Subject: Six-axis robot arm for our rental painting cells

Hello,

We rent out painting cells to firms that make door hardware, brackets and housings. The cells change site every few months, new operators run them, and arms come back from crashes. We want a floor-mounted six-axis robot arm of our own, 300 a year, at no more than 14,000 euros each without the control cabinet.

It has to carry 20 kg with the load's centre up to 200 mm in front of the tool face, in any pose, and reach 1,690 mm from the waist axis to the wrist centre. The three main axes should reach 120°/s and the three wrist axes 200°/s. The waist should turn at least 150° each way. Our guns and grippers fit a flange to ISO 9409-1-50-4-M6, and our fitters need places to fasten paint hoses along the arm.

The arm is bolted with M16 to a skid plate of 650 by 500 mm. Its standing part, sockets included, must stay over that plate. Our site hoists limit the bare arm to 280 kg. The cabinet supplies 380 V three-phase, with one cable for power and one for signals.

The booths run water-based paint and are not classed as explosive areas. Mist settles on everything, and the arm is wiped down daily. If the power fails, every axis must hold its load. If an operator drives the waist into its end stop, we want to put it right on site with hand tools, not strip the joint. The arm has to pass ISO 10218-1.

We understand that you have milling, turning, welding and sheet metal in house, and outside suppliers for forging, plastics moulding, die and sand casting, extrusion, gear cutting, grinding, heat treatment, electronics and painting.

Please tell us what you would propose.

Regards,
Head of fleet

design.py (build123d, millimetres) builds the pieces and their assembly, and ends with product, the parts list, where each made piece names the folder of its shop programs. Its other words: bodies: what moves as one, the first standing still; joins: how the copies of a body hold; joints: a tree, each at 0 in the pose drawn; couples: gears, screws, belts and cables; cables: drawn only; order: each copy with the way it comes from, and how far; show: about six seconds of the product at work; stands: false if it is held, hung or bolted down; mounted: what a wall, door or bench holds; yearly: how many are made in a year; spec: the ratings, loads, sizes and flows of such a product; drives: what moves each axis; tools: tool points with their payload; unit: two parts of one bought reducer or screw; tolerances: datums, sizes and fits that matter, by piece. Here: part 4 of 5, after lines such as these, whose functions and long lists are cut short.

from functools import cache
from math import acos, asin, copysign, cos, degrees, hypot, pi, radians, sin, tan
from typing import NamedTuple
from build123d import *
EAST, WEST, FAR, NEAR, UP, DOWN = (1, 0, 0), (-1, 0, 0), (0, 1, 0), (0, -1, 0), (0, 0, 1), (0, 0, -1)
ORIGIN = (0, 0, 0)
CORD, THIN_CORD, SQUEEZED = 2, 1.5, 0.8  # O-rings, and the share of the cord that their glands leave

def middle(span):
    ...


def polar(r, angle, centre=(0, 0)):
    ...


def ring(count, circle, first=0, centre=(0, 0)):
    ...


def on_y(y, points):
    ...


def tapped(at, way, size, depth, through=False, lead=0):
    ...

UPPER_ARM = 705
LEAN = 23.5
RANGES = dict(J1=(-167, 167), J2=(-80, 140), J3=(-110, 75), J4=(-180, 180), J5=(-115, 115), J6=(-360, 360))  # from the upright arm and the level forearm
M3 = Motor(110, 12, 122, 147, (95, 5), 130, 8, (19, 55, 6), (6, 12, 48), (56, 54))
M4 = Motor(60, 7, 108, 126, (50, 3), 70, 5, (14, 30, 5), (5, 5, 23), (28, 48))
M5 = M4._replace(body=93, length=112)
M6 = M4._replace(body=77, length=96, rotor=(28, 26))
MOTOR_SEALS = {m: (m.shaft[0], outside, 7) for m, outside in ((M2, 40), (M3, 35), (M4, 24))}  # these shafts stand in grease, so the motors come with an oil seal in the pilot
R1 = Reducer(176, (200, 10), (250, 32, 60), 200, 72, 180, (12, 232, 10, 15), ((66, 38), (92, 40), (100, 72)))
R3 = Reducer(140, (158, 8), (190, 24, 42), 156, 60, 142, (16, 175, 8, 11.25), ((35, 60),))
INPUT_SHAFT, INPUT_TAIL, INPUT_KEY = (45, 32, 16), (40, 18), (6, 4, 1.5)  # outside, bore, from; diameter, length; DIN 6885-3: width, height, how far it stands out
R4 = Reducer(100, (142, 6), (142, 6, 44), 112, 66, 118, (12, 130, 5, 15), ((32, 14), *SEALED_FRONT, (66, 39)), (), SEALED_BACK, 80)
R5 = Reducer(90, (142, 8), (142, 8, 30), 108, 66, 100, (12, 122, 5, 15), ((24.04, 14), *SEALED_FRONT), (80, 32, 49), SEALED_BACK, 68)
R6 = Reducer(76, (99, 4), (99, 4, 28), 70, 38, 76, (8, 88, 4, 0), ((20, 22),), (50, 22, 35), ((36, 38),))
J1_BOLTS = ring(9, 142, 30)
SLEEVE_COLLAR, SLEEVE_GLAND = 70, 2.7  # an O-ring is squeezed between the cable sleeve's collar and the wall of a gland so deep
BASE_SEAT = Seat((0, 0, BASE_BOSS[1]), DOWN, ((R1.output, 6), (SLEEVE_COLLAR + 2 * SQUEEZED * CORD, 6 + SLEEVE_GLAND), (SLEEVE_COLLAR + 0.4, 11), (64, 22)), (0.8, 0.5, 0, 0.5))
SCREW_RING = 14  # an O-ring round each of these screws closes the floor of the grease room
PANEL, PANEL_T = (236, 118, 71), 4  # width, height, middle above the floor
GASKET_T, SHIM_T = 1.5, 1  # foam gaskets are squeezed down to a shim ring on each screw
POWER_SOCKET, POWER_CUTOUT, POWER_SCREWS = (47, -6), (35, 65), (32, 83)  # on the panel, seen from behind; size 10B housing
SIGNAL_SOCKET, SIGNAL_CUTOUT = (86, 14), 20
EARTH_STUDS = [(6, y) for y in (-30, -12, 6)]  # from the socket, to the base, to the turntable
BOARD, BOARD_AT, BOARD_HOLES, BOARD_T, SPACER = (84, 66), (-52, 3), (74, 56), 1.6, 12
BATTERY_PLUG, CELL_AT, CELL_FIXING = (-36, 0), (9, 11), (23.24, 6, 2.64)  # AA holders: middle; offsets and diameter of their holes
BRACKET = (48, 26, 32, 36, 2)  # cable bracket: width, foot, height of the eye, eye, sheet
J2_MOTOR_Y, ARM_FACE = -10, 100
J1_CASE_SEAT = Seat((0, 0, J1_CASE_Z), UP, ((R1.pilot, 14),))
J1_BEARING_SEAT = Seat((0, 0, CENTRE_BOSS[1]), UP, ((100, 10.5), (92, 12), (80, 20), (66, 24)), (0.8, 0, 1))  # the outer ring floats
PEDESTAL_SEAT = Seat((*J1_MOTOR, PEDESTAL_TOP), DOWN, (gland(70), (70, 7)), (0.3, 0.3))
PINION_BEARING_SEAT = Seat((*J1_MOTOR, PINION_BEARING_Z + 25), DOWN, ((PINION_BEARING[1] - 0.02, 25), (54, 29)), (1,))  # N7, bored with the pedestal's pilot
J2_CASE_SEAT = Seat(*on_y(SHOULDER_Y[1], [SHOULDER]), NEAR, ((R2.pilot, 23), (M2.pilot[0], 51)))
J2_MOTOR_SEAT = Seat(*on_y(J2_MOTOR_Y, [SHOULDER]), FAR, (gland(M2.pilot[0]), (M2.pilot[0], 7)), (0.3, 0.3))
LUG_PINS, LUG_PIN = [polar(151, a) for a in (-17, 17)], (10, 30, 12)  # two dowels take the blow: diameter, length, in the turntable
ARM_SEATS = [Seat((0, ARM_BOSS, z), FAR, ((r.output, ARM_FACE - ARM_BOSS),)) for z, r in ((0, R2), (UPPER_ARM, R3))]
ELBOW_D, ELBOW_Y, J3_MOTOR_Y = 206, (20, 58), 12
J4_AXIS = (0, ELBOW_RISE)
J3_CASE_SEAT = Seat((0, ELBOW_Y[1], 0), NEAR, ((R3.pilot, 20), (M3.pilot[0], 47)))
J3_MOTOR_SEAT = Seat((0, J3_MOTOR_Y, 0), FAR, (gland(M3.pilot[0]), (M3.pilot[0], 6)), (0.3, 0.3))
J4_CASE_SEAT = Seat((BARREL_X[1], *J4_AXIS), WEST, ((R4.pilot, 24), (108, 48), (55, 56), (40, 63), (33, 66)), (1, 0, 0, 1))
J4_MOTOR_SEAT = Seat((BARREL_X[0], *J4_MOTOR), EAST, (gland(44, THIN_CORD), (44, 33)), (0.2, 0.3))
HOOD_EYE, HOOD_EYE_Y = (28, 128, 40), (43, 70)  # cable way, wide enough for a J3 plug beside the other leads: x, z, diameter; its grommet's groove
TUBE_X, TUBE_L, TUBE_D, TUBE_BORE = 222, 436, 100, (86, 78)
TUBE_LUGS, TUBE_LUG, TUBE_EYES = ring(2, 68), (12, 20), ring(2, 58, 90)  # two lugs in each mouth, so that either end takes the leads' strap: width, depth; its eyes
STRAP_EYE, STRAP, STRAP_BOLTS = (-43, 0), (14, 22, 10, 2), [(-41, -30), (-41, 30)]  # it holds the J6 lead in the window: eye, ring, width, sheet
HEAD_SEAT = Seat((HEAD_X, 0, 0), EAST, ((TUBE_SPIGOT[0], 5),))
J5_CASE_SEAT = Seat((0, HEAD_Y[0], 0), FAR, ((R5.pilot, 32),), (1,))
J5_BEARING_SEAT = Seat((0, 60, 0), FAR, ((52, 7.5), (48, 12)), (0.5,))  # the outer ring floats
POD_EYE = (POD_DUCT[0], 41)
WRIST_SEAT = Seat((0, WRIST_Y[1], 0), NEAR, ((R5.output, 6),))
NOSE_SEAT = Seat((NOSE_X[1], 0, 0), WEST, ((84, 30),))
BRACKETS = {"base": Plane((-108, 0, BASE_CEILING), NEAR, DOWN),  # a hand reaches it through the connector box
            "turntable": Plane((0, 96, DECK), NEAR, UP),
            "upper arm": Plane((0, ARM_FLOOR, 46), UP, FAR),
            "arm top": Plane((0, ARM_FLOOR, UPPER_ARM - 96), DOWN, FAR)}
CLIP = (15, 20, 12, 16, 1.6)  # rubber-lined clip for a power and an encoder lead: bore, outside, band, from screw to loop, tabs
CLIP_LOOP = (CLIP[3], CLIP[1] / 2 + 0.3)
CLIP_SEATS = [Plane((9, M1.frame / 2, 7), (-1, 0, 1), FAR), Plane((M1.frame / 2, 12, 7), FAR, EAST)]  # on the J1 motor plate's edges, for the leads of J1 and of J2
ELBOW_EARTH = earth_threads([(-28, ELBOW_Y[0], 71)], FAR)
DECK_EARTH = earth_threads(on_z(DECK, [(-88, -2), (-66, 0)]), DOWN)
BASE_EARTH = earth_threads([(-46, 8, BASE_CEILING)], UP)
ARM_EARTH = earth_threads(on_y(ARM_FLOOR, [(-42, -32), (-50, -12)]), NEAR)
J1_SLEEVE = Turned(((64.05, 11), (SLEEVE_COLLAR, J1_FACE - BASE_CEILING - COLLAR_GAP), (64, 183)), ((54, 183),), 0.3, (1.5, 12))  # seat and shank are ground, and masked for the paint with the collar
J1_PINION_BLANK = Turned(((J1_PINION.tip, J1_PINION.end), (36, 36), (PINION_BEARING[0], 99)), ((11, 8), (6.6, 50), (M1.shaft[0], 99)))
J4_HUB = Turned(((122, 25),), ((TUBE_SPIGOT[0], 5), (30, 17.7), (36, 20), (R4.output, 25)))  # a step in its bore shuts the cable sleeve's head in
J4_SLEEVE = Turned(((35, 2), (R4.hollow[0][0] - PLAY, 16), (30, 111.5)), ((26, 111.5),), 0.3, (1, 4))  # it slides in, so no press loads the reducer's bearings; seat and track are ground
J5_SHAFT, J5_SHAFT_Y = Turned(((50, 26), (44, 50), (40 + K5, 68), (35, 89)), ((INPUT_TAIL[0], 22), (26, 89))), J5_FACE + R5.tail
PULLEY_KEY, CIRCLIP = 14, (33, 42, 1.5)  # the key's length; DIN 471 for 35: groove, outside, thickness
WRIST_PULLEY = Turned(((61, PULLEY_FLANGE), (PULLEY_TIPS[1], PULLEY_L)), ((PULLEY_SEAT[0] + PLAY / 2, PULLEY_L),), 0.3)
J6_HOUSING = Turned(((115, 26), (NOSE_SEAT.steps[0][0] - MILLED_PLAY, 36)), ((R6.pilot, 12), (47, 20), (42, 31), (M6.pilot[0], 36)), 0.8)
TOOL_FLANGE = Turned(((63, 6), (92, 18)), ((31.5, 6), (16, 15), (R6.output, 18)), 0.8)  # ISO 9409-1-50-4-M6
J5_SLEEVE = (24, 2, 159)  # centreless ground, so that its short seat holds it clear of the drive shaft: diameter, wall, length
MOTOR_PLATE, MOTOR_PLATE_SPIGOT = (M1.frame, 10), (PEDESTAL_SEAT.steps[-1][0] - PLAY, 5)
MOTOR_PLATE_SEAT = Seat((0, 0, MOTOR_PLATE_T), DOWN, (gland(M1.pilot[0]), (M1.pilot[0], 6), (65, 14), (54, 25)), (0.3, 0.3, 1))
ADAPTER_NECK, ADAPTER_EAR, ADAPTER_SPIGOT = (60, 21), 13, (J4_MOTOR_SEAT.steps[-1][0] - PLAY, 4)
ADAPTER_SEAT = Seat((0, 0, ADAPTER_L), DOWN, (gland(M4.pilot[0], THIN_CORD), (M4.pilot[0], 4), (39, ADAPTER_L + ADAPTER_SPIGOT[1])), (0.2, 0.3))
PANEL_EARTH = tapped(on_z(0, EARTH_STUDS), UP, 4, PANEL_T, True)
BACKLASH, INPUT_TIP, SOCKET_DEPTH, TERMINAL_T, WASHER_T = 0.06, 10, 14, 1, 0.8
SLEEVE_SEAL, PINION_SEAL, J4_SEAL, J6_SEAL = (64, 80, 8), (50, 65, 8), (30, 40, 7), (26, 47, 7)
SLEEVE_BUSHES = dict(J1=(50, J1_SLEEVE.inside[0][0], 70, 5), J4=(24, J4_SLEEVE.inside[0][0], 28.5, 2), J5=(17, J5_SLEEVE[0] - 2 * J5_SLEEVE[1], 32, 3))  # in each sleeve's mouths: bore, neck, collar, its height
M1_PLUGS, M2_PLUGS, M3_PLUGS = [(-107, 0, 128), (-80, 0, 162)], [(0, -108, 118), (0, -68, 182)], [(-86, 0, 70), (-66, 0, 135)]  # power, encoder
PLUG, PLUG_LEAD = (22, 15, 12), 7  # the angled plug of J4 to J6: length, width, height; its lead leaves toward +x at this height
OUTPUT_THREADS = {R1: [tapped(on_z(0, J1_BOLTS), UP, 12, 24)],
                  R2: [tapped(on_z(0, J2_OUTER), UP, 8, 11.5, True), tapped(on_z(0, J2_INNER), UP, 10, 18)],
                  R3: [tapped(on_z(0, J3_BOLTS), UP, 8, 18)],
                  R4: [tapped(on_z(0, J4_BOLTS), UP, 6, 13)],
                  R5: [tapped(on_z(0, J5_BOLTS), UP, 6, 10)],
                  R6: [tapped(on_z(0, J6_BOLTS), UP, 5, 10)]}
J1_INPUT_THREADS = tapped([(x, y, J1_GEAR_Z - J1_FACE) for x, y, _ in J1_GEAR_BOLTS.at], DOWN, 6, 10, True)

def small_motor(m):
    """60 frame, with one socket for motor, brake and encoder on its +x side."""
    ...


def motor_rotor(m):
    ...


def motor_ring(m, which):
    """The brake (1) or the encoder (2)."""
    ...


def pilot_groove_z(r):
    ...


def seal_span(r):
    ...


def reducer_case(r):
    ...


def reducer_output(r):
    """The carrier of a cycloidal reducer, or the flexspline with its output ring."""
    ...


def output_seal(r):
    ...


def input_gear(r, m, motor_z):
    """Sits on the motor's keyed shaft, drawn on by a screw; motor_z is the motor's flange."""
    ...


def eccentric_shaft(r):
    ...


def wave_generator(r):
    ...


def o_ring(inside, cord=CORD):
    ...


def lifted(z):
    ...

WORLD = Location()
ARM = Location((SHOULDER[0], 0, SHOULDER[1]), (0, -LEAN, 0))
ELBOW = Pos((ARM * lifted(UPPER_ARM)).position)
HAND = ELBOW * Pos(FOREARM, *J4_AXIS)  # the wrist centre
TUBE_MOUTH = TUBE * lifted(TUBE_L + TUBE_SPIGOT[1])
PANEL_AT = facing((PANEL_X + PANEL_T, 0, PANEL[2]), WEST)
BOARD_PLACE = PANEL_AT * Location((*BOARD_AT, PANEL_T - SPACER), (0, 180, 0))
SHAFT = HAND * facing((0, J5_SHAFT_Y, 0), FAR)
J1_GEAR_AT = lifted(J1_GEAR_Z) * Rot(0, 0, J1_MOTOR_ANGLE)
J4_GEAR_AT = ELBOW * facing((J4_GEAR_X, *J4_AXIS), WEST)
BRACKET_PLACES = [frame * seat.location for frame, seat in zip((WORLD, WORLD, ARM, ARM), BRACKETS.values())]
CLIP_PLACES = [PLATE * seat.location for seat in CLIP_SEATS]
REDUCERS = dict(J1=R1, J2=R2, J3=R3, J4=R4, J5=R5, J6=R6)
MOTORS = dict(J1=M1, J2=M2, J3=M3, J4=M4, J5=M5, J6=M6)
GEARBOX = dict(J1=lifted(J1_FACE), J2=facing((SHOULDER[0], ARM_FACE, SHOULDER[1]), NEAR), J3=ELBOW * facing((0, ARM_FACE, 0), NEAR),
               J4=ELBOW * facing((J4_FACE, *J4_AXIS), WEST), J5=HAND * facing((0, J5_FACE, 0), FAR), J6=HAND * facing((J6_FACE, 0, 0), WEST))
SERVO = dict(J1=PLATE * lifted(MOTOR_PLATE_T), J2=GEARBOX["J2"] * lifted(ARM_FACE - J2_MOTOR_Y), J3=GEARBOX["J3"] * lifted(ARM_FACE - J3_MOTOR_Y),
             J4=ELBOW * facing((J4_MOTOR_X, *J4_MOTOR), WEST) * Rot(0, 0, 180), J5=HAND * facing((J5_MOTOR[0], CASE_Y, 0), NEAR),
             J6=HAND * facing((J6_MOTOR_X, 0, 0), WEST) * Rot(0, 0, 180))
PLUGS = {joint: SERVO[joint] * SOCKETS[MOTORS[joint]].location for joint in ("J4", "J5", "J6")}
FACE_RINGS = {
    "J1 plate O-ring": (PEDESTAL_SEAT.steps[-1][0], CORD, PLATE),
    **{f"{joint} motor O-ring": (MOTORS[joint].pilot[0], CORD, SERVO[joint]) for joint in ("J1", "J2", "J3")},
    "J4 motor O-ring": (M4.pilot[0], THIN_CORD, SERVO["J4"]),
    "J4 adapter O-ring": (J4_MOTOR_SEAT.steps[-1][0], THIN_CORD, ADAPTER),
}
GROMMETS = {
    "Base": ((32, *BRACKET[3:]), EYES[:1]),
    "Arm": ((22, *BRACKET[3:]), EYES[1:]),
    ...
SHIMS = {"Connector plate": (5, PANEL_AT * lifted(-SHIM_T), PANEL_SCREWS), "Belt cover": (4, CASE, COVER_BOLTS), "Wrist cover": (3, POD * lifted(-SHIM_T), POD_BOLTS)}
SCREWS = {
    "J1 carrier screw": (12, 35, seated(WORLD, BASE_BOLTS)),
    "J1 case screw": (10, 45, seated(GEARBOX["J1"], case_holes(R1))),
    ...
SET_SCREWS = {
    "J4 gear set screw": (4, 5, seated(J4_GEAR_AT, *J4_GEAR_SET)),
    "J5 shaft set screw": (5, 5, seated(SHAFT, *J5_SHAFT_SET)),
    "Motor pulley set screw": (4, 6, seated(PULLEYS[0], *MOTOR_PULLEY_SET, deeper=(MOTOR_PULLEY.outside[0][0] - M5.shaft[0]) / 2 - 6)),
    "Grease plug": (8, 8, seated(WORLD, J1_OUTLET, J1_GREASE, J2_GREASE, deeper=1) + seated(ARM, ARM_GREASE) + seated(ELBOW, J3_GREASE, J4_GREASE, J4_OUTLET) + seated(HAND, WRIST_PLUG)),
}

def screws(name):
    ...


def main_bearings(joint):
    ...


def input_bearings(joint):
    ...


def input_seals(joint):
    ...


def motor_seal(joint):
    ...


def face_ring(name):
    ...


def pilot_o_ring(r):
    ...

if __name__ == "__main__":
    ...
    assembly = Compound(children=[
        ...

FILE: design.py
        GEARBOX["J3"] * Rot(0, 0, LEAN) * reducer_output(R3),  # J3 reducer carrier-1
        GEARBOX["J3"] * input_gear(R3, M3, ARM_FACE - J3_MOTOR_Y),  # J3 input gear-1
        *main_bearings("J3"),  # J3 main bearing
        GEARBOX["J3"] * lifted(seal_span(R3)[0]) * output_seal(R3),  # J3 output seal-1
        GEARBOX["J3"] * lifted(pilot_groove_z(R3)) * o_ring(pilot_o_ring(R3)),  # J3 case O-ring-1
        GEARBOX["J3"] * lifted(SQUEEZED * CORD / 2) * o_ring(R3.output - 8),  # J3 carrier O-ring-1
        face_ring("J3 motor O-ring"),  # J3 motor O-ring-1
        SERVO["J4"] * small_motor(M4),  # J4 motor stator-1
        SERVO["J4"] * Rot(0, 0, 180) * motor_rotor(M4),  # J4 motor rotor-1
        SERVO["J4"] * motor_ring(M4, 1),  # J4 brake-1
        SERVO["J4"] * motor_ring(M4, 2),  # J4 encoder-1
        motor_seal("J4"),  # J4 motor seal-1
        GEARBOX["J4"] * reducer_case(R4),  # J4 reducer case-1
        GEARBOX["J4"] * reducer_output(R4),  # J4 reducer carrier-1
        GEARBOX["J4"] * eccentric_shaft(R4),  # J4 eccentric shaft-1
        *main_bearings("J4"),  # J4 main bearing
        *input_bearings("J4"),  # J4 input bearing
        *input_seals("J4"),  # J4 input seal
        GEARBOX["J4"] * lifted(seal_span(R4)[0]) * output_seal(R4),  # J4 output seal-1
        GEARBOX["J4"] * lifted(pilot_groove_z(R4)) * o_ring(pilot_o_ring(R4)),  # J4 case O-ring-1
        face_ring("J4 adapter O-ring"),  # J4 adapter O-ring-1
        face_ring("J4 motor O-ring"),  # J4 motor O-ring-1
        SERVO["J5"] * small_motor(M5),  # J5 motor stator-1
        SERVO["J5"] * motor_rotor(M5),  # J5 motor rotor-1
        SERVO["J5"] * motor_ring(M5, 1),  # J5 brake-1
        SERVO["J5"] * motor_ring(M5, 2),  # J5 encoder-1
        GEARBOX["J5"] * reducer_case(R5),  # J5 reducer case-1
        GEARBOX["J5"] * reducer_output(R5),  # J5 flexspline-1
        GEARBOX["J5"] * wave_generator(R5),  # J5 wave generator-1
        *main_bearings("J5"),  # J5 crossed roller bearing
        *input_bearings("J5"),  # J5 input bearing
        *input_seals("J5"),  # J5 input seal
        GEARBOX["J5"] * lifted(seal_span(R5)[0]) * output_seal(R5),  # J5 output seal-1
        GEARBOX["J5"] * lifted(pilot_groove_z(R5)) * o_ring(pilot_o_ring(R5)),  # J5 case O-ring-1
        SERVO["J6"] * small_motor(M6),  # J6 motor stator-1
        SERVO["J6"] * Rot(0, 0, 180) * motor_rotor(M6),  # J6 motor rotor-1
        SERVO["J6"] * motor_ring(M6, 1),  # J6 brake-1
        SERVO["J6"] * motor_ring(M6, 2),  # J6 encoder-1
        GEARBOX["J6"] * reducer_case(R6),  # J6 reducer case-1
        GEARBOX["J6"] * reducer_output(R6),  # J6 flexspline-1
        GEARBOX["J6"] * wave_generator(R6),  # J6 wave generator-1
        *main_bearings("J6"),  # J6 crossed roller bearing
        GEARBOX["J6"] * lifted(seal_span(R6)[0]) * output_seal(R6),  # J6 output seal-1
        GEARBOX["J6"] * lifted(pilot_groove_z(R6)) * o_ring(pilot_o_ring(R6)),  # J6 case O-ring-1
        *screws("J1 carrier screw"),  # J1 carrier screw
        *screws("J1 case screw"),  # J1 case screw
        *screws("J1 gear screw"),  # J1 gear screw
        *screws("J1 pinion screw"),  # J1 pinion screw
        *screws("J1 plate screw"),  # J1 plate screw
        *screws("J1 motor screw"),  # J1 motor screw
        *screws("J1 stop screw"),  # J1 stop screw
        *screws("J1 pad screw"),  # J1 pad screw
        *screws("J1 lug screw"),  # J1 lug screw
        *screws("J2 case screw"),  # J2 case screw
        *screws("J2 motor screw"),  # J2 motor screw
        *screws("J2 input screw"),  # J2 input screw
        *screws("J2 outer carrier screw"),  # J2 outer carrier screw
        *screws("J2 inner carrier screw"),  # J2 inner carrier screw
        *screws("J2 buffer screw"),  # J2 buffer screw
        *screws("J3 buffer screw"),  # J3 buffer screw
        *screws("J3 case screw"),  # J3 case screw
        *screws("J3 motor screw"),  # J3 motor screw
        *screws("J3 input screw"),  # J3 input screw
        *screws("J3 carrier screw"),  # J3 carrier screw
        *screws("J4 case screw"),  # J4 case screw
        *screws("J4 motor screw"),  # J4 motor screw
        *screws("J4 pinion screw"),  # J4 pinion screw
        *screws("J4 hub screw"),  # J4 hub screw
        *screws("Tube rear screw"),  # Tube rear screw
        *screws("Tube front screw"),  # Tube front screw
        *screws("J5 case screw"),  # J5 case screw
        *screws("J5 motor screw"),  # J5 motor screw
        *screws("J5 plate screw"),  # J5 plate screw
        *screws("Strap screw"),  # Strap screw
        *screws("Forearm strap screw"),  # Forearm strap screw
        *screws("Wrist strap screw"),  # Wrist strap screw
        *screws("Lead clip screw"),  # Lead clip screw
        *screws("Belt cover screw"),  # Belt cover screw
        *screws("Wrist screw"),  # Wrist screw
        *screws("Wrist cover screw"),  # Wrist cover screw
        *screws("J6 motor screw"),  # J6 motor screw
        *screws("J6 housing screw"),  # J6 housing screw
        *screws("J6 case screw"),  # J6 case screw
        *screws("J6 input screw"),  # J6 input screw
        *screws("Tool flange screw"),  # Tool flange screw
        *screws("Connector plate screw"),  # Connector plate screw
        *screws("Socket screw"),  # Socket screw
        *screws("Earth screw"),  # Earth screw
        *screws("Plate earth screw"),  # Plate earth screw
        *screws("Board screw"),  # Board screw
        *screws("Bracket screw"),  # Bracket screw
        *screws("J4 gear set screw"),  # J4 gear set screw
        *screws("J5 shaft set screw"),  # J5 shaft set screw
        *screws("Motor pulley set screw"),  # Motor pulley set screw
        *screws("Grease plug"),  # Grease plug
    ])


# ================================================================ harness
LEADS = {"J1 encoder": 6, "J1 power": 9, "J2 power": 9, "J2 encoder": 6, "J5": 7.5, "J6": 7.5, "J4": 7.5, "J3 encoder": 6, "J3 power": 8}  # diameters
ARM_LEADS, WRIST_LEADS = list(LEADS)[4:], ["J5", "J6"]
FRAMES = {"base": WORLD, "turntable": WORLD, "upper arm": ARM, "elbow": ELBOW, "forearm": HAND, "wrist": HAND}


def way_on(body, *stations, frame=None):
    """Stations (point, direction) given in a link's own frame."""
    plane = Plane(frame or FRAMES[body])
    return [(body, plane.from_local_coords(tuple(at)), (plane.from_local_coords(way) - plane.origin).normalized()) for at, way in stations]


def bundle(names, radius, across, stations):
    """Leads side by side round a centre line; the first lies toward across."""
    ways, across = {name: [] for name in names}, Vector(across)
    for (body, at, way), (_, _, before) in zip(stations, stations[:1] + stations):
        across -= (before + way) * (across.dot(way) / (1 + before.dot(way)))
        for name, (u, v) in zip(names, ring(len(names), 2 * radius)):
            ways[name].append((body, at + across * u + way.cross(across) * v, way))
    return ways


def behind_panel(place, u=0, v=0):
    return way_on("base", ((place[0] + u, place[1] + v, PANEL_T - SOCKET_DEPTH), DOWN), frame=PANEL_AT)

def eye_of(link, way, bracket=None):
    return way_on(link, (BRACKETS[bracket or link].from_local_coords((-4, 0, BRACKET[2])), way))


def through_clip(k, lead, angle, way):
    """A lead lies against the clip's lining, at this angle round the loop."""
    y, z = polar((CLIP[0] - LEADS[lead]) / 2, angle, CLIP_LOOP)
    return way_on("turntable", *(((end * way[0] * CLIP[2] / 2, y, z), way) for end in (-1, 1)), frame=CLIP_PLACES[k])


def earth_tag(link, threads, k, beside, leaving=False):
    """A wire's end on the ring terminal at one of these threads."""
    way = Vector(threads.way)
    at = Vector(threads.at[k]) + Vector(beside) * 6 + way * (threads.head[1] - TERMINAL_T)
    return way_on(link, (at, tuple(-way if leaving else way)), frame=PANEL_AT if threads is PANEL_EARTH else None)


def into_plug(link, joint):
    return way_on(link, ((PLUG[0] / 2, 0, PLUG_LEAD), WEST), frame=PLUGS[joint])


# The bow in the base lets the connector plate come out for the cells; each lead is clamped on both sides of every joint that it passes.
# The leads are robot cable, rated for 360 degrees of twist a metre each way. Their lacing is not drawn
WAIST = (way_on("base", ((-170, -28, 54), (1, -0.1, -0.2)), ((-30, -50, 28), EAST), ((45, 25, 30), FAR), ((-35, 95, 58), (-1, 0, 0.25))) + eye_of("base", NEAR)
         + way_on("base", ((-54, -110, 72), EAST), ((0, -46, 76), FAR), ((0, 0, 122), UP)) + way_on("turntable", ((0, -3, 235), UP)))
SHOULDER_LOOP = (way_on("turntable", ((0, 43, 316), FAR)) + eye_of("turntable", FAR) + way_on("turntable", ((30, 195, 332), (0.55, 0.72, 0.42)), ((118, 255, 408), (0.72, 0, 0.7)))
                 + way_on("upper arm", ((0, 205, -4), NEAR)))
ELBOW_LOOP = (eye_of("upper arm", UP) + way_on("upper arm", ((0, 166, 150), (0, 0.1, 1)), ((0, 175, 330), UP)) + eye_of("upper arm", UP, "arm top") + way_on("upper arm", ((0, 208, UPPER_ARM), FAR))
              + way_on("elbow", ((11, 252, 50), (HOOD_EYE[0], 0, HOOD_EYE[1])), *(((HOOD_EYE[0], y, HOOD_EYE[1]), NEAR) for y in (135, HOOD_EYE_Y[0]))))
WAIST_RUN = bundle(list(LEADS), 11.3, (0.18, 0.87, 0.46), WAIST)
ARM_RUN = bundle(ARM_LEADS, 6.6, (*polar(1, 210), 0), way_on("turntable", ((0, 4, 277), UP)) + SHOULDER_LOOP + ELBOW_LOOP)
J4_RUN = bundle(WRIST_LEADS, 3.9, UP, way_on("elbow", ((76, *J4_AXIS), EAST), ((TUBE_X, *J4_AXIS), EAST)))
FOREARM_RUN = {name: J4_RUN[name] + way_on("forearm", *(((*eye, z), UP) for z in (-12, 2)), frame=TUBE_MOUTH) for name, eye in zip(WRIST_LEADS, TUBE_EYES)}
ROUTES = {
    "J1 power": behind_panel(POWER_SOCKET, 10, 16) + WAIST_RUN["J1 power"]
    + way_on("turntable", ((-9, -12, 285), UP)) + through_clip(0, "J1 power", 270, EAST) + way_on("turntable", ((-122, 0, 420), (-0.4, 0, 1)))
    + way_on("turntable", ((M1_PLUGS[0][0] + 9, 42, M1_PLUGS[0][2]), NEAR), ((M1_PLUGS[0][0] + 9, 15, M1_PLUGS[0][2]), NEAR), frame=SERVO["J1"]),
    "J1 encoder": behind_panel(SIGNAL_SOCKET, 0, 6) + WAIST_RUN["J1 encoder"]
    + way_on("turntable", ((-14, -3, 285), UP)) + through_clip(0, "J1 encoder", 90, EAST) + way_on("turntable", ((-105, 6, 455), (-0.3, 0, 1)))
    + way_on("turntable", ((M1_PLUGS[1][0] + 4, 55, M1_PLUGS[1][2]), NEAR), ((M1_PLUGS[1][0] + 4, 6.5, M1_PLUGS[1][2]), NEAR), frame=SERVO["J1"]),
    "J2 power": behind_panel(POWER_SOCKET, 10, 4) + WAIST_RUN["J2 power"]
    + way_on("turntable", ((7, -12, 284), (0.35, 0, 1)), ((27.5, -23.5, 322), (0.3, -0.7, 0.65))) + through_clip(1, "J2 power", 180, WEST)
    + way_on("turntable", ((-15, M2_PLUGS[0][1] + 9, M2_PLUGS[0][2]), EAST), frame=SERVO["J2"]),
    "J2 encoder": behind_panel(SIGNAL_SOCKET, 5, -3) + WAIST_RUN["J2 encoder"]
    + way_on("turntable", ((14, -7, 283), (0.25, 0.05, 1)), ((31, -20, 328), (0.2, -0.7, 0.65))) + through_clip(1, "J2 encoder", 0, WEST)
    + way_on("turntable", ((-10.5, M2_PLUGS[1][1] + 6, M2_PLUGS[1][2]), EAST), frame=SERVO["J2"]),
    "J3 power": behind_panel(POWER_SOCKET, -8, 16) + WAIST_RUN["J3 power"] + ARM_RUN["J3 power"]
    + way_on("elbow", ((-32, -6, 88), (-0.7, -0.5, -0.5)), ((M3_PLUGS[0][0] + 7, J3_MOTOR_Y - M3_PLUGS[0][2], 13), DOWN)),
    "J3 encoder": behind_panel(SIGNAL_SOCKET, -5, -3) + WAIST_RUN["J3 encoder"] + ARM_RUN["J3 encoder"]
    + way_on("elbow", ((-14, -10, 86), (-0.3, -0.7, -0.6)), ((-52, -92, 52), (-0.3, -0.8, -0.4)), ((M3_PLUGS[1][0] + 7, J3_MOTOR_Y - M3_PLUGS[1][2], 11.5), DOWN)),
    "J4": behind_panel(POWER_SOCKET, -8, 2) + WAIST_RUN["J4"] + ARM_RUN["J4"] + into_plug("elbow", "J4"),
    "J5": behind_panel(POWER_SOCKET, 8, -10) + WAIST_RUN["J5"] + ARM_RUN["J5"] + FOREARM_RUN["J5"]
    + way_on("forearm", ((-119, 1, 35), (0.8, 0.15, 0.58)), ((-99, 9, 40), (0.82, 0.57, -0.1)), ((-76, 31, 38), (0.6, 0.8, 0))) + into_plug("forearm", "J5"),
    "J6": behind_panel(POWER_SOCKET, -6, -10) + WAIST_RUN["J6"] + ARM_RUN["J6"] + FOREARM_RUN["J6"]
    + way_on("forearm", ((-119, 1, -35), (0.8, 0.15, -0.58)), ((-72, 14, -38), (0.95, 0.2, 0.2)), ((STRAP_EYE[0] - 1, 29, -12), (0.15, 0.6, 0.8)), *((at, FAR) for y in (54, 91) for at in on_y(y, [STRAP_EYE])),
             ((-20, 114, 0), EAST), ((3, 91, 0), NEAR))
    + way_on("wrist", ((0, -61, -2), NEAR), ((0, -85, 22), UP), ((24, -85, 46), EAST), ((105, -85, POD_EYE[1]), EAST), *((at, FAR) for y in (-53, 11) for at in on_y(y, [POD_EYE]))) + into_plug("wrist", "J6"),
}
BATTERY_WIRES = [way_on("base", ((BATTERY_PLUG[0], pin, BOARD_T), UP), frame=BOARD_PLACE)
                 + way_on("base", ((-4, 16 + pin, -25), (0.7, 0.7, 0)), ((62, 24 + pin, -25), EAST), ((SIGNAL_SOCKET[0] - 7, SIGNAL_SOCKET[1] + 4 + pin, PANEL_T - SOCKET_DEPTH), UP), frame=PANEL_AT)
                 for pin in (-1.25, 1.25)]
EARTH_WIRES = [
    earth_tag("base", PANEL_EARTH, 0, WEST, True) + way_on("base", ((18, EARTH_STUDS[0][1], -28), EAST), ((POWER_SOCKET[0] - 12, EARTH_STUDS[0][1], PANEL_T - SOCKET_DEPTH), UP), frame=PANEL_AT),
    earth_tag("base", PANEL_EARTH, 1, WEST, True) + way_on("base", ((-160, 14, 40), EAST), ((-66, 10, 52), (0.7, 0, 0.7))) + earth_tag("base", BASE_EARTH, 0, WEST),
    earth_tag("base", PANEL_EARTH, 2, EAST, True) + WAIST + way_on("turntable", ((-6, 1, 294), (-0.3, 0, 1)), ((-40, 8, 322), WEST)) + earth_tag("turntable", DECK_EARTH, 0, EAST),
    earth_tag("turntable", DECK_EARTH, 1, FAR, True) + way_on("turntable", ((-34, 10, 312), EAST)) + SHOULDER_LOOP + earth_tag("upper arm", ARM_EARTH, 0, EAST),
    earth_tag("upper arm", ARM_EARTH, 1, WEST, True) + way_on("upper arm", ((-28, 158, 4), (0.8, 0, 0.6))) + ELBOW_LOOP
    + way_on("elbow", ((-20, -2, 96), (-0.3, 0, -1))) + earth_tag("elbow", ELBOW_EARTH, 0, UP),
]


def cable(d, finish, stations):
    return {"d": d, "finish": finish, "through": [[body, [round(v, 2) for v in at], [round(v, 3) for v in way]] for body, at, way in stations]}


# ================================================================ the product
ORANGE, BLACK = "#f96206 paint", "#1f1f21 paint"
IRON, CAST_ALLOY, ALLOY, STEEL, GEAR_STEEL = "ductile iron", "aluminium A356", "aluminium 6061-T6", "steel C45", "alloy steel 42CrMo4"
MADE = {
    "Base": (IRON, ORANGE), "Turntable": (IRON, ORANGE), "Upper arm": (IRON, ORANGE),
    "Elbow housing": (CAST_ALLOY, ORANGE), "Forearm tube": (CAST_ALLOY, ORANGE), "Forearm head": (CAST_ALLOY, ORANGE),
    "Belt cover": (CAST_ALLOY, ORANGE), "Wrist body": (CAST_ALLOY, ORANGE),
    "J1 stop block": (GEAR_STEEL, ORANGE), "J1 stop lug": (GEAR_STEEL, ORANGE), "J3 buffer bush": (STEEL, ORANGE),  # block and lug from bar that is sold quenched and tempered
    "J1 stop pad": ("TPU", "#f96206 plastic"), "J2 buffer": ("TPU", "#f96206 plastic"), "J3 buffer": ("TPU", "#f96206 plastic"),  # cast polyurethane, 95 Shore A
    "J1 cable sleeve": (STEEL, ORANGE), "J4 cable sleeve": (STEEL, "blackened steel"), "J5 cable sleeve": ("stainless steel 304", "stainless steel"),
    "J1 centre gear": (GEAR_STEEL, "steel"), "J1 pinion": ("case-hardening steel 16MnCr5", "steel"), "J4 gear": (GEAR_STEEL, "steel"), "J4 pinion": (GEAR_STEEL, "steel"),
    "J1 motor plate": (ALLOY, ORANGE), "J4 motor adapter": (ALLOY, ORANGE), "J4 hub": (ALLOY, ORANGE),
    "J6 housing": (ALLOY, ORANGE), "Tool flange": (STEEL, "blackened steel"),
    "J5 drive shaft": (STEEL, "blackened steel"), "J5 motor pulley": (ALLOY, "aluminium"), "J5 driven pulley": (ALLOY, "aluminium"),
    "Connector plate": ("mild steel S235", ORANGE), "J5 motor plate": ("mild steel S235", "zinc steel"), "Cable bracket": ("mild steel S235", ORANGE),
    "Cable strap": ("mild steel S235", "zinc steel"), "Wrist cover": ("aluminium 5052-H32", ORANGE), "Battery board": ("FR4", "green"),
    **{f"{name} gasket": ("foam", "black foam") for name in SHIMS},  # closed-cell NBR
    "Forearm strap": ("mild steel S235", "zinc steel"), "Wrist strap": ("mild steel S235", "zinc steel"),
}
SERVO_NAMES = {joint: f"AC servo motor {rating}, 24 V brake {brake} N m, 23-bit multi-turn absolute encoder" + ", shaft oil seal" * (MOTORS[joint] in MOTOR_SEALS) for joint, rating, brake in (
    ("J1", "130 frame, closed cover, 380 V 3 kW 14.3 N m", 16), ("J2", "142 frame, finned, 380 V 3 kW 14.3 N m", 16), ("J3", "110 frame, 380 V 1.5 kW 4.8 N m", 8),
    ("J4", "60 frame, 380 V 400 W 1.27 N m", 1.5), ("J5", "60 frame, short, 380 V 400 W 1.27 N m", 1.5), ("J6", "60 frame, 380 V 200 W 0.64 N m", 1.3))}
REDUCER_NAMES = dict(J1="hollow cycloidal reducer RV-100C, 36.75:1", J2="cycloidal reducer RV-110E, 121:1", J3="cycloidal reducer RV-40E, 121:1",
                     J4="sealed hollow-shaft cycloidal reducer size 140, 69:1, 200 N m, two roller rows for 1160 N m of tilt", J5="sealed hollow-shaft strain wave reducer size 32, 80:1",
                     J6="strain wave reducer size 20, 80:1")
SERVO_GRAMS = dict(J1=(10200, 2700, 950, 150), J2=(8200, 2700, 950, 150), J3=(4250, 1150, 480, 120),
                   J4=(1300, 280, 90, 30), J5=(1100, 280, 90, 30), J6=(850, 180, 90, 30))  # stator, rotor, brake, encoder
REDUCER_GRAMS = dict(J1=(6400, 9400, 1850, 400, 20), J2=(5600, 10500, 490, 400, 20), J3=(2500, 5700, 300, 320, 15),
                     J4=(2800, 2450, 560, 150, 12), J5=(2300, 1150, 700, 220, 10), J6=(450, 360, 150, 38, 7))  # case, output, input, bearing, seal
CYCLOIDAL = ("J1", "J2", "J3", "J4")
CABLE_TIES = [f"{name} cable tie" for name in GROMMETS]


def threads_of(*patterns):
    return [{"male": False, "d": h.d, "pitch": h.pitch, "from": at, "to": tuple(Vector(at) + Vector(h.way) * h.depth)} for h in patterns for at in h.at]


def output_of(joint):
    return f"{joint} reducer carrier" if joint in CYCLOIDAL else f"{joint} flexspline"


def input_of(joint):
    r = REDUCERS[joint]
    return f"{joint} wave generator" if r.cup else f"{joint} eccentric shaft" if r.tail else f"{joint} input gear"


def bearing_of(joint):
    return f"{joint} main bearing" if joint in CYCLOIDAL else f"{joint} crossed roller bearing"


def bought(name, finish, material, grams, **more):
    return {"bought": name, "finish": finish, "material": material, "grams": round(grams, 1), **more}


def joint_pieces(joint):
    m, r = MOTORS[joint], REDUCERS[joint]
    servo = lambda finish, k, **more: bought(SERVO_NAMES[joint], finish, "steel", SERVO_GRAMS[joint][k], **more)
    gearing = lambda finish, k, **more: bought(REDUCER_NAMES[joint], finish, "steel", REDUCER_GRAMS[joint][k], **more)
    pieces = {
        f"{joint} motor stator": servo(BLACK, 0),
        f"{joint} motor rotor": servo("steel", 1, threads=threads_of(tapped([(0, 0, -m.shaft[1])], UP, m.shaft[2], 16))),
        f"{joint} brake": servo("zinc steel", 2),
        f"{joint} encoder": servo("black plastic", 3),
        f"{joint} reducer case": gearing("steel" if r is R1 else ORANGE, 0),
        output_of(joint): gearing("steel", 1, threads=threads_of(*OUTPUT_THREADS[r])),
        input_of(joint): gearing("steel", 2, threads=threads_of(J1_INPUT_THREADS) if r is R1 else []),
        bearing_of(joint): gearing("chrome", 3),
        f"{joint} output seal": {**gearing("black rubber", 4), "material": "rubber FKM"},
        f"{joint} case O-ring": {"bought": f"ORING {pilot_o_ring(r):g}x{CORD}"},
    }
    if m in MOTOR_SEALS:
        pieces[f"{joint} motor seal"] = bought(SERVO_NAMES[joint], "black rubber", "rubber FKM", MOTOR_SEALS[m][1] / 3)
    if not r.back:
        pieces[f"{joint} carrier O-ring"] = {"bought": f"ORING {r.output - 8}x{CORD}"}
    if r.tail:
        pieces[f"{joint} input bearing"] = bought(REDUCER_NAMES[joint], "chrome", "steel", 40)
        pieces[f"{joint} input seal"] = bought(REDUCER_NAMES[joint], "black rubber", "rubber FKM", 6)
    return pieces


PIECES = {
    **{name: {"folder": name.lower().replace(" ", "_"), "material": material, "finish": finish} for name, (material, finish) in MADE.items()},
    **{name: piece for joint in MOTORS for name, piece in joint_pieces(joint).items()},
    **{name: {"bought": f"ISO4762 M{size}x{length}", "finish": ORANGE if name.startswith(("Tube", "J1 stop", "J4 motor")) else "blackened steel"} for name, (size, length, _) in SCREWS.items()},
    **{name: {"bought": f"ISO4026 M{size}x{length}", "finish": "blackened steel"} for name, (size, length, _) in SET_SCREWS.items() if "screw" in name},
    "Grease plug": bought("taper plug DIN 906 M8 x 1", "blackened steel", "steel", 2, threads=[{"male": True, "d": 8, "pitch": 1, "from": ORIGIN, "to": (0, 0, -8)}]),
    **{name: {"bought": f"ORING {inside}x{cord}"} for name, (inside, cord, _) in FACE_RINGS.items()},
    **{f"{name} shim": bought(f"shim ring DIN 988 {screw} x {2 * screw} x {SHIM_T}", "steel", "steel", screw ** 2 / 55) for name, (screw, _, _) in SHIMS.items()},
    **{f"{name} grommet": bought(f"split cable grommet with neck, for leads of {leads} in a hole of {hole}", "black rubber", "rubber NBR", hole / 6) for name, ((leads, hole, _), _) in GROMMETS.items()},
    **{name: bought("cable tie, 4.8 wide", "black plastic", "PA6", 1) for name in CABLE_TIES},
    **{f"{joint} sleeve bush": bought(f"slit end bush with round mouth, for a tube of {neck} bore", "#f96206 plastic" if joint == "J1" else "black plastic", "PA6", grams)
       for (joint, (_, neck, _, _)), grams in zip(SLEEVE_BUSHES.items(), (13, 1.2, 2.5))},  # drawn without the slit
    "Lead clip": bought(f"rubber-lined cable clip DIN 3016-1 {CLIP[0]} x {CLIP[2]}", "black rubber", "steel", 10),
    **{name: bought("radial shaft seal with dust lip {} x {} x {} FKM".format(*size), "black rubber", "rubber FKM", size[1] / 3)
       for name, size in (("J1 sleeve seal", SLEEVE_SEAL), ("J1 pinion seal", PINION_SEAL), ("J4 sleeve seal", J4_SEAL), ("J6 input seal", J6_SEAL))},
    "J1 sleeve O-ring": {"bought": f"ORING {SLEEVE_COLLAR}x{CORD}"},
    "J1 screw O-ring": {"bought": f"ORING {SCREW_RING}x{CORD}"},
    "J6 sealing cap": bought("rubber-covered sealing cap 20 x 4", "black rubber", "rubber NBR", 3),
    **{f"J1 gear bearing {half} ring": bought("ball bearing 6816, 80 x 100 x 10", "chrome", "steel", 75) for half in ("outer", "inner")},
    **{f"J5 shaft bearing {half} ring": bought("ball bearing 6808-2RS, 40 x 52 x 7", "chrome", "steel", 16) for half in ("outer", "inner")},
    "J1 pinion bearing": bought("drawn cup needle bearing HK 5024-2RS, 50 x 58 x 24, greased", "chrome", "steel", 84),
    "J1 input bearing": bought(REDUCER_NAMES["J1"], "chrome", "steel", 150),
    "J5 plate washer": {"bought": "ISO7089 M4"},
    "Tube dowel": {"bought": "ISO2338 5x12"},
    "J1 lug dowel": bought("hardened dowel pin ISO 8734 {} x {}".format(*LUG_PIN), "steel", "bearing steel 100Cr6", 18),
    "J5 pulley key": bought(f"parallel key DIN 6885-3 A {INPUT_KEY[0]} x {INPUT_KEY[1]} x {PULLEY_KEY}", "steel", "steel", 2.4),
    "J5 pulley circlip": bought("circlip DIN 471 35 x 1.5", "blackened steel", "spring steel", 4, flexible=True),
    "Motor plug": bought("angled hybrid servo plug with latch, keyed: 4 poles 630 V 7 A, 8 poles 60 V 2 A", "black plastic", "PA6", 8),
    "Board standoff": {"bought": f"STANDOFF M3x{SPACER}"},
    "J5 belt": bought("toothed belt HTD 345-5M-12, 5 mm pitch", "black rubber", "rubber CR", 15),
    "Power socket": bought("heavy-duty connector, size 10B bulkhead housing with two levers, 830 V: earth, and three modules of 3 poles 40 A and 4 poles 10 A", BLACK, "aluminium", 320),
    "Signal socket": bought("round bulkhead connector, M20 mounting thread, 26 poles, 60 V 2 A", "black plastic", "PA6-GF30", 70,
                            threads=[{"male": True, "d": SIGNAL_CUTOUT, "pitch": 1.5, "from": ORIGIN, "to": (0, 0, -SOCKET_DEPTH)}]),
    "Socket nut": bought("lock nut M20 x 1.5", "nickel", "brass", 6, threads=[{"male": False, "d": SIGNAL_CUTOUT, "pitch": 1.5, "from": ORIGIN, "to": (0, 0, 4)}]),
    "Earth terminal": bought("ring terminal M4, 2.5 mm2", "tin", "copper", 1),
    "Earth washer": bought("serrated lock washer DIN 6798 A 4.3", "zinc steel", "steel", 0.2),  # drawn without its teeth
}
COUNTS = {**{name: len(places) for name, (_, _, places) in {**SCREWS, **SET_SCREWS}.items()}, **{bearing_of(joint): 2 for joint in CYCLOIDAL},
          **{f"{name} shim": len(points) for name, (_, _, points) in SHIMS.items()}, "Cable bracket": len(BRACKETS), "Lead clip": len(CLIP_SEATS), "J1 screw O-ring": len(J1_BOLTS),
          **{f"{name} {part}": len(places) for name, (_, places) in GROMMETS.items() for part in ("grommet", "cable tie")}, **{f"{joint} sleeve bush": 2 for joint in SLEEVE_BUSHES},
          **{f"{joint} input {part}": 2 for joint in ("J4", "J5") for part in ("bearing", "seal")}, "Motor plug": len(PLUGS), "J1 lug dowel": len(LUG_PINS),
          "J1 stop pad": 2, "J2 buffer": 2, "J3 buffer bush": 2, "Tube dowel": 2, "Board standoff": 4, "J5 plate washer": 4}


def every(*names):
    """All copies of these pieces; a name that ends in its number is that one copy."""
    return [copy for name in names for copy in ([name] if name not in PIECES else [f"{name}-{k + 1}" for k in range(COUNTS.get(name, 1))])]


def stator(joint):
    return every(f"{joint} motor stator", f"{joint} brake", f"{joint} encoder") + every(f"{joint} motor seal") * (MOTORS[joint] in MOTOR_SEALS)


def input_set(joint, k):
    """A sealed unit's input bearing and seal: in its output (1) or in its case (2)."""
    return [f"{joint} input bearing-{k}", f"{joint} input seal-{k}"] * bool(REDUCERS[joint].tail)


def casing(joint):
    return every(f"{joint} reducer case", bearing_of(joint), f"{joint} output seal") + input_set(joint, 2)


def servo_unit(joint):
    return stator(joint) + every(f"{joint} motor rotor")


def reducer_unit(joint):
    return casing(joint) + every(output_of(joint), input_of(joint)) + input_set(joint, 1) + every("J1 input bearing") * (joint == "J1")


def bracket_set(k):
    return [f"Cable bracket-{k}", f"Arm grommet-{k - 1}", f"Arm cable tie-{k - 1}", f"Bracket screw-{2 * k - 1}", f"Bracket screw-{2 * k}"]


def earth_set(*numbers):
    """Terminal, washer and screw of earth points on the castings."""
    return [copy for k in numbers for copy in (f"Earth terminal-{k + len(EARTH_STUDS)}", f"Earth washer-{k + len(EARTH_STUDS)}", f"Earth screw-{k}")]


BODIES = {
    "base": every("Base"),
    "turntable": every("Turntable", "J1 stop lug", "J1 lug screw", "J1 lug dowel", "J1 gear bearing outer ring", "J1 sleeve seal", "J1 motor plate", "J1 pinion seal", "J1 plate screw", "J2 buffer", "J2 buffer screw",
                       *stator("J1"), *casing("J1"), "J1 case screw", "J1 case O-ring", "J1 motor screw", "J1 motor O-ring",
                       *stator("J2"), *casing("J2"), "J2 case screw", "J2 case O-ring", "J2 motor screw", "J2 motor O-ring", *bracket_set(2), *earth_set(2, 3),
                       "J1 plate O-ring", "J1 pinion bearing", "Lead clip", "Lead clip screw", "Grease plug-2", "Grease plug-3"),
    "upper arm": every("Upper arm", "J3 buffer", "J3 buffer screw", "J2 reducer carrier", "J3 reducer carrier", "J2 carrier O-ring", "J3 carrier O-ring",
                       "J2 outer carrier screw", "J2 inner carrier screw", "J3 carrier screw", "J3 buffer bush", *bracket_set(3), *bracket_set(4), *earth_set(4, 5), "Grease plug-4", "Grease plug-5"),
    "elbow": every("Elbow housing", *stator("J3"), *casing("J3"), "J3 case screw", "J3 case O-ring", "J3 motor screw", "J3 motor O-ring", "J4 motor adapter", "J4 sleeve seal",
                   *stator("J4"), *casing("J4"), "J4 case screw", "J4 case O-ring", "J4 motor screw", "J4 motor O-ring", "J4 adapter O-ring",
                   "Elbow grommet", "Elbow cable tie", *earth_set(6), "Grease plug-6", "Grease plug-7", "Grease plug-8", "Motor plug-1"),
    "forearm": every("Forearm tube", "J4 reducer carrier", "J4 cable sleeve", "J4 sleeve bush", "J4 hub", "J4 hub screw", "Tube dowel", "Tube rear screw", "Tube front screw", "Forearm head", *input_set("J4", 1), "J5 case screw",
                     *stator("J5"), *casing("J5"), "J5 case O-ring", "J5 shaft bearing outer ring", "J5 motor plate", "J5 motor screw", "J5 plate screw", "J5 belt",
                     "J5 plate washer", "Motor plug-2", "Cable strap", "Strap screw", "Head grommet", "Head cable tie", "Belt cover", "Belt cover gasket", "Belt cover shim", "Belt cover screw",
                     "Forearm strap", "Forearm strap screw", "Forearm grommet", "Forearm cable tie"),
    "wrist": every("Wrist body", "J5 flexspline", "J5 cable sleeve", "Wrist screw", "Wrist cover", "Wrist cover gasket", "Wrist cover screw", "J6 housing", "J6 housing screw",
                   *stator("J6"), *casing("J6"), "J6 case screw", "J6 case O-ring", "J6 motor screw", "J6 input seal", "Wrist cover shim", "Grease plug-9", *input_set("J5", 1), "Motor plug-3",
                   "J5 sleeve bush", "Wrist strap", "Wrist strap screw", "Wrist grommet", "Wrist cable tie"),
    "flange": every("Tool flange", "J6 flexspline", "J6 sealing cap", "Tool flange screw"),
    "J1 input": every("J1 input gear", "J1 centre gear", "J1 gear screw", "J1 gear bearing inner ring"),
    "J1 rotor": every("J1 motor rotor", "J1 pinion", "J1 pinion screw"),
    "J2 rotor": every("J2 motor rotor", "J2 input gear", "J2 input screw"),
    "J3 rotor": every("J3 motor rotor", "J3 input gear", "J3 input screw"),
    "J4 input": every("J4 eccentric shaft", "J4 gear", "J4 gear set screw"),
    "J4 rotor": every("J4 motor rotor", "J4 pinion", "J4 pinion screw"),
    "J5 input": every("J5 wave generator", "J5 drive shaft", "J5 shaft set screw", "J5 shaft bearing inner ring", "J5 driven pulley", "J5 pulley key", "J5 pulley circlip"),
    "J5 rotor": every("J5 motor rotor", "J5 motor pulley", "Motor pulley set screw"),
    "J6 rotor": every("J6 motor rotor", "J6 wave generator", "J6 input screw"),
}


def hinge(name, on, moves, place, axis, pose=0):
    joint = {"name": name, "type": "hinge", "on": on, "moves": moves, "at": tuple(place.position), "axis": axis}
    return {**joint, "range": [end - pose for end in RANGES[name]]} if name in RANGES else joint


def fit(at, d, size="H7", position=0.03, ra=1.6):
    """Pilots and bearing seats lie so near their places that the gears keep their backlash, and the wave generators run true."""
    return {"at": tuple(at), "d": d, "size": size, "position": position, "ra": ra}


def seat_fits(*seats, **more):
    """Every step that has a lead-in, but for the glands of O-rings that seal on a face."""
    return [fit(Vector(seat.at) + Vector(seat.way) * (start + 2), d, **more) for seat in seats for d, start, end, lead in seat.stages if lead and end - start > 2]


def turned_fits(steps, *numbers, **more):
    return [fit((0, 0, middle((steps[k - 1][1] if k else 0, steps[k][1]))), steps[k][0], **more) for k in numbers]


FITS = {
    "Base": seat_fits(BASE_SEAT),
    "Turntable": seat_fits(J1_CASE_SEAT, J1_BEARING_SEAT, J2_CASE_SEAT, J2_MOTOR_SEAT, PEDESTAL_SEAT, position=0.06) + seat_fits(PINION_BEARING_SEAT, size="JS7", position=0.06),
    "J1 cable sleeve": turned_fits(J1_SLEEVE.outside, 0, 2, size="js6", position=0.02, ra=0.4) + turned_fits(J1_SLEEVE.outside, 1, size="h9", position=0.1),
    "J1 pinion": turned_fits(J1_PINION_BLANK.outside, 2, size="h6", position=0.02, ra=0.4) + turned_fits(J1_PINION_BLANK.inside, 2, position=0.02),
    "J1 motor plate": seat_fits(MOTOR_PLATE_SEAT) + [fit((0, 0, -2), MOTOR_PLATE_SPIGOT[0], "js7")],
    "Upper arm": seat_fits(*ARM_SEATS, position=0.1),
    "Elbow housing": seat_fits(J3_CASE_SEAT, J3_MOTOR_SEAT, J4_CASE_SEAT, J4_MOTOR_SEAT, position=0.05),
    "J4 motor adapter": seat_fits(ADAPTER_SEAT) + [fit((0, 0, -2), ADAPTER_SPIGOT[0], "js7")],
    "J4 cable sleeve": turned_fits(J4_SLEEVE.outside, 1, 2, size="js6"),
    "J4 hub": turned_fits(J4_HUB.inside, 0, 3),
    "Forearm head": seat_fits(HEAD_SEAT, J5_CASE_SEAT, J5_BEARING_SEAT, position=0.05),
    "J5 cable sleeve": [fit((0, 0, R5.hollow[0][1] / 2), J5_SLEEVE[0], "js6")],
    "J5 drive shaft": turned_fits(J5_SHAFT.inside, 0) + turned_fits(J5_SHAFT.outside, 2, 3, size="js6"),
    "J5 driven pulley": turned_fits(WRIST_PULLEY.inside, 0),
    "Wrist body": seat_fits(WRIST_SEAT, NOSE_SEAT, position=0.05),
    "J6 housing": turned_fits(J6_HOUSING.inside, 0, 1, 3),
    "Tool flange": turned_fits(TOOL_FLANGE.inside, 0, 2) + turned_fits(TOOL_FLANGE.outside, 0, size="h8"),
}


def put(*names, way=None, travel=60):
    return {"put": every(*names), **({"from": way, "travel": travel} if way else {})}


def drive_in(name, *numbers):
    """Screws go in along their own axes: one step for each direction."""
    _, length, places = SCREWS.get(name) or SET_SCREWS[name]
    steps = {}
    for k in numbers or range(1, len(places) + 1):
        steps.setdefault(tuple(round(v, 6) + 0 for v in Plane(places[k - 1]).z_dir), []).append(f"{name}-{k}")
    return [put(*copies, way=way, travel=length + 10) for way, copies in steps.items()]


def drive_between_ribs(name):
    """Each screw is laid between two ribs of the tube, then driven along it."""
    _, length, places = SCREWS[name]
    outward = lambda place: Vector(0, place.position.Y, place.position.Z - HAND.position.Z)
    return [{"put": [copy], "path": [tuple(Plane(place).z_dir * (length + 2)), tuple(outward(place))]} for copy, place in zip(every(name), places)]


def group(name, way, travel, *steps):
    return [{"group": name, "steps": list(steps)}, put(f"@{name}", way=way, travel=travel)]


def fit_earth(way, *numbers):
    copies = earth_set(*numbers)
    return [put(*copies[::3], way=way), put(*copies[1::3], way=way), *drive_in("Earth screw", *numbers)]


def fit_gasket(name, way):
    return [put(f"{name} gasket", way=way), put(f"{name} shim", way=way)]


def fit_bracket(k, eyelet, way):
    """The leads are laid into the eye and the split grommet is closed round them; then the bracket is screwed down."""
    eye = tuple(Plane(BRACKET_PLACES[k - 1]).x_dir)
    return [*group(f"bracket {k}", way, 120, put(f"Cable bracket-{k}"), put(eyelet, way=eye, travel=20)), *drive_in("Bracket screw", 2 * k - 1, 2 * k)]


def tie_up(*names):
    return {**put(*(f"{name} cable tie" for name in names)), "in_place": "tied"}


def fit_strap(strap, name, screw, way):
    return [*group(strap.lower(), way, 60, put(strap), put(f"{name} grommet", way=way, travel=20), tie_up(name)), *drive_in(screw)]


def fit_coaxial_drive(joint):
    """The reducer's input gear comes loose with it, and goes in and out on the motor's shaft."""
    return [*group(f"{joint} reducer", FAR, 100, put(*casing(joint), output_of(joint)), put(f"{joint} case O-ring", way=NEAR), put(f"{joint} carrier O-ring", way=FAR)), *drive_in(f"{joint} case screw"),
            *group(f"{joint} motor", NEAR, 120, put(*servo_unit(joint)), put(f"{joint} motor O-ring", way=FAR, travel=70), put(input_of(joint), way=FAR), *drive_in(f"{joint} input screw")),
            *drive_in(f"{joint} motor screw")]


ORDER = [
    put("Base"), put("J1 cable sleeve", way=UP), put("J1 sleeve bush-1", way=DOWN, travel=130), put("J1 sleeve O-ring", "J1 screw O-ring", way=UP, travel=200), *fit_earth(DOWN, 1),
    *group("waist", UP, 200,
           put("Turntable"), put("J1 pinion bearing", way=UP), put("J1 sleeve seal", way=DOWN, travel=160),
           *group("J1 reducer", DOWN, 160, put(*reducer_unit("J1")), put("J1 case O-ring", way=UP, travel=100), put("J1 carrier O-ring", way=DOWN),
                  put("J1 centre gear", way=UP), *drive_in("J1 gear screw"), put("J1 gear bearing outer ring", "J1 gear bearing inner ring", way=UP)),
           *drive_in("J1 case screw"), put("J1 lug dowel", way=DOWN, travel=90), put("J1 stop lug", way=DOWN, travel=90), *drive_in("J1 lug screw")),
    *drive_in("J1 carrier screw"), {"put": ["J1 sleeve bush-2"], "path": [[0, 0, 14], [0, 220, 0]]},
    *group("J1 stop", UP, 200, put("J1 stop block"), put("J1 stop pad-1", way=NEAR), put("J1 stop pad-2", way=FAR), *drive_in("J1 pad screw")), *drive_in("J1 stop screw"),
    *fit_earth(UP, 2, 3), put("J1 plate O-ring", way=UP), put("J1 motor plate", way=UP), *drive_in("J1 plate screw"), put("J1 pinion seal", way=UP),
    *group("J1 motor", UP, 130, put(*servo_unit("J1")), put("J1 motor O-ring", way=DOWN), put("J1 pinion", way=DOWN), *drive_in("J1 pinion screw")),
    *drive_in("J1 motor screw"), *fit_coaxial_drive("J2"), put("J2 buffer", way=FAR), *drive_in("J2 buffer screw"),
    *group("upper arm", FAR, 80, put("Upper arm"), put("J3 buffer", way=NEAR), put("J3 buffer bush", way=NEAR), *drive_in("J3 buffer screw")),
    *drive_in("J2 outer carrier screw"), *drive_in("J2 inner carrier screw"), *fit_earth(FAR, 4, 5),

    *group("elbow", NEAR, 80,
           put("Elbow housing"), *fit_earth(NEAR, 6), *fit_coaxial_drive("J3"), put("J4 sleeve seal", way=EAST, travel=80),
           *group("J4 reducer", EAST, 90, put(*reducer_unit("J4")), put("J4 case O-ring", way=WEST), put("J4 gear", way=WEST), *drive_in("J4 gear set screw"),
                  put("J4 cable sleeve", way=EAST, travel=120)),
           *drive_in("J4 case screw"), put("J4 adapter O-ring", way=WEST, travel=200), put("J4 motor adapter", way=WEST, travel=200),
           *group("J4 motor", WEST, 230, put(*servo_unit("J4")), put("J4 motor O-ring", way=EAST), put("J4 pinion", way=EAST), *drive_in("J4 pinion screw")), *drive_in("J4 motor screw")),
    *drive_in("J3 carrier screw"), put("J4 sleeve bush-1", way=EAST), put("J4 hub", way=EAST), *drive_in("J4 hub screw"), {"put": ["J4 sleeve bush-2"], "path": [[-14, 0, 0], [0, 0, 120]]},
    put("Tube dowel-1", way=EAST), put("Forearm tube", way=EAST), *drive_between_ribs("Tube rear screw"),
    # The leads come with their plugs. They are drawn in from the base one by one, the largest plug first, and are laced together in place.
    *fit_bracket(1, "Base grommet", DOWN), *fit_bracket(2, "Arm grommet-1", FAR), *fit_bracket(3, "Arm grommet-2", FAR), *fit_bracket(4, "Arm grommet-3", FAR),
    put("Elbow grommet", way=FAR), tie_up("Base", "Arm", "Elbow"), put("Lead clip-1", way=WEST, travel=160), put("Lead clip-2", way=NEAR, travel=160), *drive_in("Lead clip screw"),
    *fit_strap("Forearm strap", "Forearm", "Forearm strap screw", EAST),
    *group("forearm head", EAST, 60,
           put("Forearm head"), put("Tube dowel-2", way=WEST),
           *group("J5 reducer", NEAR, 170, put(*reducer_unit("J5")), put("J5 case O-ring", way=FAR), put("J5 drive shaft", way=FAR), *drive_in("J5 shaft set screw"),
                  put("J5 shaft bearing outer ring", "J5 shaft bearing inner ring", way=FAR), put("J5 cable sleeve", way=NEAR, travel=170)),
           *drive_in("J5 case screw"), put("J5 pulley key", way=EAST), put("J5 driven pulley", way=FAR), put("J5 pulley circlip", way=FAR)),
    *drive_between_ribs("Tube front screw"),
    # The two wrist leads are laid through the empty motor pocket. The J6 plug passes the bare J5 sleeve, and the slit bushes go over its lead.
    put("J5 sleeve bush-1", way=NEAR), put("J5 sleeve bush-2", way=FAR),
    *group("J5 motor", FAR, 140, put(*servo_unit("J5")), put("J5 motor plate", way=FAR), *drive_in("J5 motor screw")),
    put("J5 belt", way=FAR), put("J5 motor pulley", way=FAR), *drive_in("Motor pulley set screw"), put("J5 plate washer", way=FAR), *drive_in("J5 plate screw"),
    # A cord, laid through the bare wrist casting, draws the J6 plug out at the cover's mouth as the wrist is brought up.
    *group("wrist", NEAR, 140,
           put("Wrist body"), *group("J6 motor", EAST, 130, put("J6 housing"), put("J6 input seal", way=EAST), put(*servo_unit("J6"), way=WEST), *drive_in("J6 motor screw")), *drive_in("J6 housing screw"),
           *group("J6 reducer", EAST, 60, put(*reducer_unit("J6")), put("J6 case O-ring", way=WEST)), *drive_in("J6 case screw"), *drive_in("J6 input screw"),
           put("J6 sealing cap", way=EAST), put("Tool flange", way=EAST), *drive_in("Tool flange screw")),
    *drive_in("Wrist screw"),
    {"put": ["Motor plug-1"], "path": [[0, 9, 0], [0, 0, 80]]}, {"put": ["Motor plug-2"], "path": [[9, 0, 0], [0, 80, 0]]}, put("Motor plug-3", way=FAR),
    *fit_strap("Cable strap", "Head", "Strap screw", FAR), *fit_strap("Wrist strap", "Wrist", "Wrist strap screw", FAR),
    *fit_gasket("Wrist cover", FAR), put("Wrist cover", way=FAR), *drive_in("Wrist cover screw"),
    *fit_gasket("Belt cover", FAR), put("Belt cover", way=FAR), *drive_in("Belt cover screw"), *drive_in("Grease plug"),
    *fit_gasket("Connector plate", WEST),
    *group("connector plate", WEST, 60,
           put("Connector plate"), put("Board standoff", way=WEST), put("Power socket", "Signal socket", way=WEST), *drive_in("Socket screw"), put("Socket nut", way=EAST),
           *(put(*(f"Earth {part}-{k + 1}" for k in range(len(EARTH_STUDS))), way=EAST) for part in ("terminal", "washer")),
           *drive_in("Plate earth screw"), put("Battery board", way=EAST), *drive_in("Board screw")),
    *drive_in("Connector plate screw"),
]

product = {
    "name": "Six-axis industrial robot arm, 20 kg",
    "yearly": 300,
    "pieces": PIECES,
    "bodies": BODIES,
    # The carriers of J2 and J3 are bedded on flange sealant, which closes their screw holes to the grease; it is not drawn
    # Dowels (m6), lip seals and self-clinching standoffs are drawn at their nominal size, without their interference
    "joins": [
        ["J1 cable sleeve-1", "Base-1", "press"],
        ["Tube dowel-1", "J4 hub-1", "press"], ["Tube dowel-2", "Forearm head-1", "press"],
        ["J1 sleeve seal-1", "Turntable-1", "press"], ["J1 pinion seal-1", "J1 motor plate-1", "press"], ["J4 sleeve seal-1", "Elbow housing-1", "press"],
        ["J6 input seal-1", "J6 housing-1", "press"], ["J6 sealing cap-1", "J6 flexspline-1", "press"],
        ["J1 gear bearing inner ring-1", "J1 input gear-1", "press"], ["J5 shaft bearing inner ring-1", "J5 drive shaft-1", "press"], ["J1 pinion bearing-1", "Turntable-1", "press"],
        *[[end, f"{joint} cable sleeve-1", "press"] for joint in SLEEVE_BUSHES for end in every(f"{joint} sleeve bush")],
        *[[eyelet, eye, "snap"] for eyelet, eye in zip(every(*(f"{name} grommet" for name in GROMMETS)), every("Cable bracket", "Elbow housing", "Cable strap", "Forearm strap", "Forearm strap", "Wrist strap"))],
        *[[plug, f"{joint} motor stator-1", "snap"] for plug, joint in zip(every("Motor plug"), PLUGS)], ["J5 pulley circlip-1", "J5 drive shaft-1", "snap"],
        *[[pin, "Turntable-1", "press"] for pin in every("J1 lug dowel")],
        *[[tie, neck, "tie"] for name in GROMMETS for tie, neck in zip(every(f"{name} cable tie"), every(f"{name} grommet"))],
        ["J4 cable sleeve-1", "J4 reducer carrier-1", "glue"],  # oil-proof retaining compound in 0.04 of play seals the seat and takes the lip's drag; the hub holds the head
        ["J5 cable sleeve-1", "J5 flexspline-1", "glue"],  # retaining compound
        *[[standoff, "Connector plate-1", "press"] for standoff in every("Board standoff")],
    ],
    # The ranges are the controller's limits. Buffers meet at J1 168 each way, J2 -82.5 and 142.5, J3 -120 and 77.5; J4 to J6 have no stop.
    # A J1 pad takes about 240 J, the stretched and loaded arm at two thirds of its speed, before the block's tenon yields at 70 kN; after a harder crash pad and block are renewed.
    # Some poses within the ranges bring forearm or wrist to turntable, base or floor: the controller has to bar them.
    "joints": [
        hinge("J1", "base", "turntable", GEARBOX["J1"], UP),
        hinge("J2", "turntable", "upper arm", GEARBOX["J2"], FAR, -LEAN),
        hinge("J3", "upper arm", "elbow", GEARBOX["J3"], FAR, LEAN),
        hinge("J4", "elbow", "forearm", GEARBOX["J4"], EAST),
        hinge("J5", "forearm", "wrist", HAND, FAR),
        hinge("J6", "wrist", "flange", GEARBOX["J6"], EAST),
        hinge("J1 input", "turntable", "J1 input", J1_GEAR_AT, UP),
        hinge("J1 rotor", "turntable", "J1 rotor", SERVO["J1"], UP),
        hinge("J2 rotor", "turntable", "J2 rotor", SERVO["J2"], FAR),
        hinge("J3 rotor", "elbow", "J3 rotor", SERVO["J3"], FAR),
        hinge("J4 input", "elbow", "J4 input", J4_GEAR_AT, EAST),
        hinge("J4 rotor", "elbow", "J4 rotor", SERVO["J4"], EAST),
        hinge("J5 input", "forearm", "J5 input", SHAFT, FAR),
        hinge("J5 rotor", "forearm", "J5 rotor", SERVO["J5"], FAR),
        hinge("J6 rotor", "wrist", "J6 rotor", SERVO["J6"], EAST),
    ],
